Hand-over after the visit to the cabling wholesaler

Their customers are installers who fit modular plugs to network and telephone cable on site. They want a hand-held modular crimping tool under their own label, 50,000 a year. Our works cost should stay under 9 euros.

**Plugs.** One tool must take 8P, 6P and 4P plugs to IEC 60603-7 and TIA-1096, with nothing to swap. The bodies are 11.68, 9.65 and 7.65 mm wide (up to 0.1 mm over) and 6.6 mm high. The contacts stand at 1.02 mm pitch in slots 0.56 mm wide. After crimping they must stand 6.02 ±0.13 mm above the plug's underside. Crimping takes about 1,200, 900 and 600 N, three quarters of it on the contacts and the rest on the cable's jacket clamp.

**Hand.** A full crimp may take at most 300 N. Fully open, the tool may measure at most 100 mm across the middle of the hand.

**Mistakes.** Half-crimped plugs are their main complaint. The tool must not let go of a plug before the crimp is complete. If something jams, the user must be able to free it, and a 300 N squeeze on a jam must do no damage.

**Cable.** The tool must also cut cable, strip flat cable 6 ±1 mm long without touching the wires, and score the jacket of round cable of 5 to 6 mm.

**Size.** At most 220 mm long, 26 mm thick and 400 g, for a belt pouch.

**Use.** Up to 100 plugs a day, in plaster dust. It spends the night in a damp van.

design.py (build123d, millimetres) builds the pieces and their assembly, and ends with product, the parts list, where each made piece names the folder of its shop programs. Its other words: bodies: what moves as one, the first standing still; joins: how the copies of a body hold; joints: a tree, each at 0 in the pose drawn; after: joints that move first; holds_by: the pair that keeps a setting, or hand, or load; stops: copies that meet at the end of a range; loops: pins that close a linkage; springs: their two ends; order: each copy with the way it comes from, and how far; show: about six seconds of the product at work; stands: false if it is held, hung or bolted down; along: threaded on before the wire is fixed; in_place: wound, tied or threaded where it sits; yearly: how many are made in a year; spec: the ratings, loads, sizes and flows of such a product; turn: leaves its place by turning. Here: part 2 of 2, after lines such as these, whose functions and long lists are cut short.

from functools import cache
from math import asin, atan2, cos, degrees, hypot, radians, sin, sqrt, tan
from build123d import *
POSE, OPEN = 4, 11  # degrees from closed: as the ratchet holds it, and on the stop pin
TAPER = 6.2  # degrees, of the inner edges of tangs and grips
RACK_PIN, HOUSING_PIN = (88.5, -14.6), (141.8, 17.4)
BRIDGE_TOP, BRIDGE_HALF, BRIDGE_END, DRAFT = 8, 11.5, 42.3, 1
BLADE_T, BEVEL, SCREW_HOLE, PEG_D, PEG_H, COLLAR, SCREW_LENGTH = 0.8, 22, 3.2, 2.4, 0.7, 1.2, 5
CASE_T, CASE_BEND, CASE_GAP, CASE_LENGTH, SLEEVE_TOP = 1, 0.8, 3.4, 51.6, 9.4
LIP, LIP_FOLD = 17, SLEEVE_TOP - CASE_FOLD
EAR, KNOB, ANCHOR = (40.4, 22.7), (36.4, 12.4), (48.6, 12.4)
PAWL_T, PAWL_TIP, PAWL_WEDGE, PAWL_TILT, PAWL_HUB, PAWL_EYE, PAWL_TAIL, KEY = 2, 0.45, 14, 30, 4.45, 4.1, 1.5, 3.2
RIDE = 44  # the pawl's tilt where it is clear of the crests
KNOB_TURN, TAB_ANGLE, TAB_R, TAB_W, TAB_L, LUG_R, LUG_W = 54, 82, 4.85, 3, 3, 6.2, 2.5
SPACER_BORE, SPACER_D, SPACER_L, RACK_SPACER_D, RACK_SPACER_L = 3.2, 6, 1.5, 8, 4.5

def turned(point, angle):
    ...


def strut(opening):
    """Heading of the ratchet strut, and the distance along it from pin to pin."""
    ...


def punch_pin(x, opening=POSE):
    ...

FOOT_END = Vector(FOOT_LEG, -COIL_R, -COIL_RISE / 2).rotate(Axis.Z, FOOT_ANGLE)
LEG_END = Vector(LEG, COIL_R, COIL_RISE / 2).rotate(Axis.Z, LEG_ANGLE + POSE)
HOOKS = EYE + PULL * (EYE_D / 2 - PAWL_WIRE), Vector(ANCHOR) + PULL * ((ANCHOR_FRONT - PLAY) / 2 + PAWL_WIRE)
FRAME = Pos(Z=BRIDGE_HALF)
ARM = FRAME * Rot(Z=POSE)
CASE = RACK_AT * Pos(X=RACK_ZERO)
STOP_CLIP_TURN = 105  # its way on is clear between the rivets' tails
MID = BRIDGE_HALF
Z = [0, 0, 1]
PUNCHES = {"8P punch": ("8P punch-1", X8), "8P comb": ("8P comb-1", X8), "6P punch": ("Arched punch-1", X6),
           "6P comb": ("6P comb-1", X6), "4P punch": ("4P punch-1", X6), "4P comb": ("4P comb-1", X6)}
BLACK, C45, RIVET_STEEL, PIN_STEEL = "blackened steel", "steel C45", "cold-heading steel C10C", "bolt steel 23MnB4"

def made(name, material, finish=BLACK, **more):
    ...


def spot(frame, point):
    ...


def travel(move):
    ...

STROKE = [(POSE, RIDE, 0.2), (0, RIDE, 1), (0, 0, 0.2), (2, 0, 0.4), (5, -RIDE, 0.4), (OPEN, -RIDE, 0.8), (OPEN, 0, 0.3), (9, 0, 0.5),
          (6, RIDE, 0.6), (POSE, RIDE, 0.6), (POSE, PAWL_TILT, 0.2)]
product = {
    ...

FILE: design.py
    "pieces": {
        **{k: v for name in ("Nest arm", "Punch arm", "Nest plate", "8P punch", "Arched punch", "4P punch", "8P comb", "6P comb", "4P comb", "Rack", "Pawl")
           for k, v in made(name, C45).items()},
        **made("Nest block", "zinc"),  # black chromated, as paint would fill the guides; the alloy is ZA-8
        **made("Ratchet housing", "structural steel S355"),
        **{k: v for name in ("Upper blade", "Lower blade", "Cutting blade") for k, v in made(name, "stainless steel 420", "stainless steel").items()},
        **{k: v for name in ("Pivot pin", "Stop pin", "8P pin", "6P pin", "Release knob") for k, v in made(name, PIN_STEEL).items()},
        **{k: v for name in ("Nest rivet", "Nose rivet", "Anchor pin") for k, v in made(name, RIVET_STEEL, set=True).items()},
        **made("Rack bush", RIVET_STEEL),
        **made("Opening spring", "spring steel", "steel", flexible=True),
        **made("Pawl spring", "spring steel", "steel"),
        **made("Nest grip core", "PP", "#1c8fdc plastic"),
        **made("Punch grip core", "PP", "#1c8fdc plastic"),
        **made("Nest grip skin", "TPE", "#2b2b30 rubber"),
        **made("Punch grip skin", "TPE", "#2b2b30 rubber"),
        "Blade screw": {"bought": f"ISO7045 M3x{SCREW_LENGTH}", "finish": "zinc steel"},
        "Pivot clip": {"bought": "DIN6799 4", "finish": BLACK},
        "Stop clip": {"bought": "DIN6799 3.2", "finish": BLACK},
        "Knob clip": {"bought": "DIN6799 2.3", "finish": BLACK},
        "Punch clip": {"bought": "DIN6799 3.2", "finish": BLACK},
        "Rack pin": {"bought": "hardened dowel pin ISO 8734 3 x 16", "material": "bearing steel 100Cr6", "finish": "steel"},
        "Housing pin": {"bought": "hardened dowel pin ISO 8734 3 x 12", "material": "bearing steel 100Cr6", "finish": "steel"},
        **{name: {"bought": f"plain spacer {SPACER_BORE} x {outside} x {length}", "material": "mild steel S235", "finish": "zinc steel"}
           for name, outside, length in (("Housing spacer", SPACER_D, SPACER_L), ("Rack spacer", RACK_SPACER_D, RACK_SPACER_L))},
    },
    "bodies": {
        "nest arm": ["Nest arm-1"],
        "punch arm": ["Punch arm-1", "8P pin-1", "6P pin-1", "Punch clip-1", "Punch clip-2", "Upper blade-1", "Cutting blade-1", "Blade screw-1",
                      "Blade screw-2", "Housing pin-1", "Housing spacer-1", "Housing spacer-2", "Punch grip core-1", "Punch grip skin-1"],
        **{body: [copy] for body, (copy, _) in PUNCHES.items()},
        "housing": ["Ratchet housing-1", "Anchor pin-1", "Pawl spring-1"],
        "rack": ["Rack-1", "Rack bush-1"],
        "pawl": ["Pawl-1", "Release knob-1", "Knob clip-1"],
    },
    "joins": [["Nest rivet-1", "Nest arm-1", "stake"], ["Nest rivet-2", "Nest arm-1", "stake"], ["Nose rivet-1", "Nest arm-1", "stake"],
              ["Anchor pin-1", "Ratchet housing-1", "stake"],
              ["Nest grip core-1", "Nest arm-1", "snap"], ["Punch grip core-1", "Punch arm-1", "snap"],
              ["Nest grip skin-1", "Nest grip core-1", "overmould"], ["Punch grip skin-1", "Punch grip core-1", "overmould"]],
    "joints": [
        {"name": "open", "type": "hinge", "on": "nest arm", "moves": "punch arm", "at": [0, 0, MID], "axis": Z, "range": [-POSE, OPEN - POSE],
         "holds_by": ["Pawl-1", "Rack-1"], "after": {"pawl": RIDE - PAWL_TILT}},
        *[{"name": body, "type": "slide", "on": "nest arm", "moves": body, "at": [x, BRIDGE_TOP / 2, MID], "axis": [0, 1, 0],
           "range": travel(lambda a: punch_pin(x, a)[1])} for body, (_, x) in PUNCHES.items()],
        {"name": "strut", "type": "hinge", "on": "punch arm", "moves": "housing", "at": spot(ARM, HOUSING_PIN), "axis": Z,
         "range": travel(lambda a: strut(a)[0] - a)},
        {"name": "rack", "type": "slide", "on": "housing", "moves": "rack", "at": spot(CASE, (LIP, SLEEVE_TOP / 2)),
         "axis": [*turned((1, 0), strut(POSE)[0]), 0], "range": travel(lambda a: -strut(a)[1])},
        {"name": "pawl", "type": "hinge", "on": "housing", "moves": "pawl", "at": spot(CASE, KNOB), "axis": Z,
         "range": [-KNOB_TURN - PAWL_TILT, KNOB_TURN - PAWL_TILT], "after": {"open": -POSE}},
    ],
    "stops": [{"joint": "open", "at": -POSE, "between": ["Punch arm-1", "Nest block-1"]},
              {"joint": "open", "at": OPEN - POSE, "between": ["Punch arm-1", "Stop pin-1"]},
              *[{"joint": "pawl", "at": way * KNOB_TURN - PAWL_TILT, "between": ["Pawl-1", "Ratchet housing-1"]} for way in (-1, 1)]],
    "loops": [{"between": ["rack", "nest arm"], "at": spot(FRAME, RACK_PIN), "axis": Z},
              *[{"between": [body, "punch arm"], "type": "slot", "along": [1, 0, 0], "at": spot(FRAME, punch_pin(x)), "axis": Z}
                for body, (_, x) in PUNCHES.items()]],
    "springs": [{"copy": "Opening spring-1", "from": ["nest arm", spot(FRAME, FOOT_END)], "to": ["punch arm", spot(FRAME, LEG_END)]},
                {"copy": "Pawl spring-1", "from": ["pawl", spot(CASE, HOOKS[0])], "to": ["housing", spot(CASE, HOOKS[1])]}],
    "order": [
        {"put": ["Nest arm-1"]},
        {"put": ["Nest block-1"], "from": [0, 1, 0], "travel": 40},
        {"put": ["Nest plate-1"], "from": Z, "travel": 10},
        {"put": ["Nest rivet-1", "Nest rivet-2", "Nose rivet-1"], "from": Z, "travel": 25},
        {"put": ["Lower blade-1"], "from": [0, 1, 0], "travel": 30},
        {"put": ["Blade screw-3"], "from": Z, "travel": 15},
        *[{"put": [copy], "from": [0, 1, 0], "travel": 20} for copy, _ in PUNCHES.values()],
        {"group": "punch arm", "steps": [
            {"put": ["Punch arm-1"]},
            {"put": ["Upper blade-1"], "from": Z, "travel": 5},
            {"put": ["Blade screw-1"], "from": Z, "travel": 10},
            {"put": ["Cutting blade-1"], "from": [0, 0, -1], "travel": 5},
            {"put": ["Blade screw-2"], "from": [0, 0, -1], "travel": 10}]},
        {"put": ["Opening spring-1"], "from": [0, 1, 0], "travel": 35},
        {"put": ["@punch arm"], "from": [0, 1, 0], "travel": 40},
        {"put": ["Pivot pin-1", "Stop pin-1", "8P pin-1", "6P pin-1"], "from": Z, "travel": 25},  # with the arms held against the spring
        {"put": ["Punch clip-1", "Punch clip-2"], "from": [0, 1, 0], "travel": 15},
        {"put": ["Pivot clip-1"], "from": [-1, 0, 0], "travel": 15},
        {"put": ["Stop clip-1"], "from": [*turned((-1, 0), STOP_CLIP_TURN), 0], "travel": 6},
        {"group": "strut", "steps": [
            {"put": ["Ratchet housing-1"]},
            {"put": ["Rack-1"], "from": [*turned((-1, 0), strut(POSE)[0]), 0], "travel": 50},
            {"group": "sprung pawl", "steps": [{"put": ["Pawl-1"]}, {"put": ["Pawl spring-1"], "from": [*turned((1, 0), strut(POSE)[0]), 0], "travel": 10}]},
            {"put": ["@sprung pawl"], "turn": {"at": spot(CASE, KNOB), "axis": Z, "angle": RIDE - PAWL_TILT},
             "from": [*turned((1, 0), strut(POSE)[0]), 0], "travel": 25},
            {"put": ["Release knob-1"], "from": Z, "travel": 10},
            {"put": ["Knob clip-1"], "from": [*turned((-1, 0), strut(POSE)[0] + PAWL_TILT), 0], "travel": 20},
            {"put": ["Anchor pin-1"], "from": Z, "travel": 10},  # through the spring's free hook, drawn up from the housing's open end
            {"put": ["Rack bush-1"], "from": Z, "travel": 5}]},  # set on a sample crimp, before the grips go on
        {"put": ["@strut"], "from": [1, 0, 0], "travel": 85},
        {"put": ["Rack spacer-1"], "from": [0, 1, 0], "travel": 12},
        {"put": ["Housing spacer-1", "Housing spacer-2"], "from": [*turned((1, 0), POSE), 0], "travel": 25},
        {"put": ["Rack pin-1", "Housing pin-1"], "from": Z, "travel": 20},
        {"group": "nest grip", "steps": [{"put": ["Nest grip core-1"]}, {"put": ["Nest grip skin-1"], "in_place": "poured"}]},
        {"put": ["@nest grip"], "from": [*turned((1, 0), -TAPER), 0], "travel": 100},
        {"group": "punch grip", "steps": [{"put": ["Punch grip core-1"]}, {"put": ["Punch grip skin-1"], "in_place": "poured"}]},
        {"put": ["@punch grip"], "from": [*turned((1, 0), POSE + TAPER), 0], "travel": 100},
    ],
    "show": [{"move": {"open": opening - POSE, "pawl": tilt - PAWL_TILT}, "seconds": seconds} for opening, tilt, seconds in STROKE],
    "stands": False,
    "spec": {"size": [190, None, 24], "grams": 325,
             "work": [{"drive": "open", "by": "hand", "out": "8P comb", "travel": 3, "newtons": 1200}],
             "loads": [{"joint": "open", "newtons": 300}]},
}
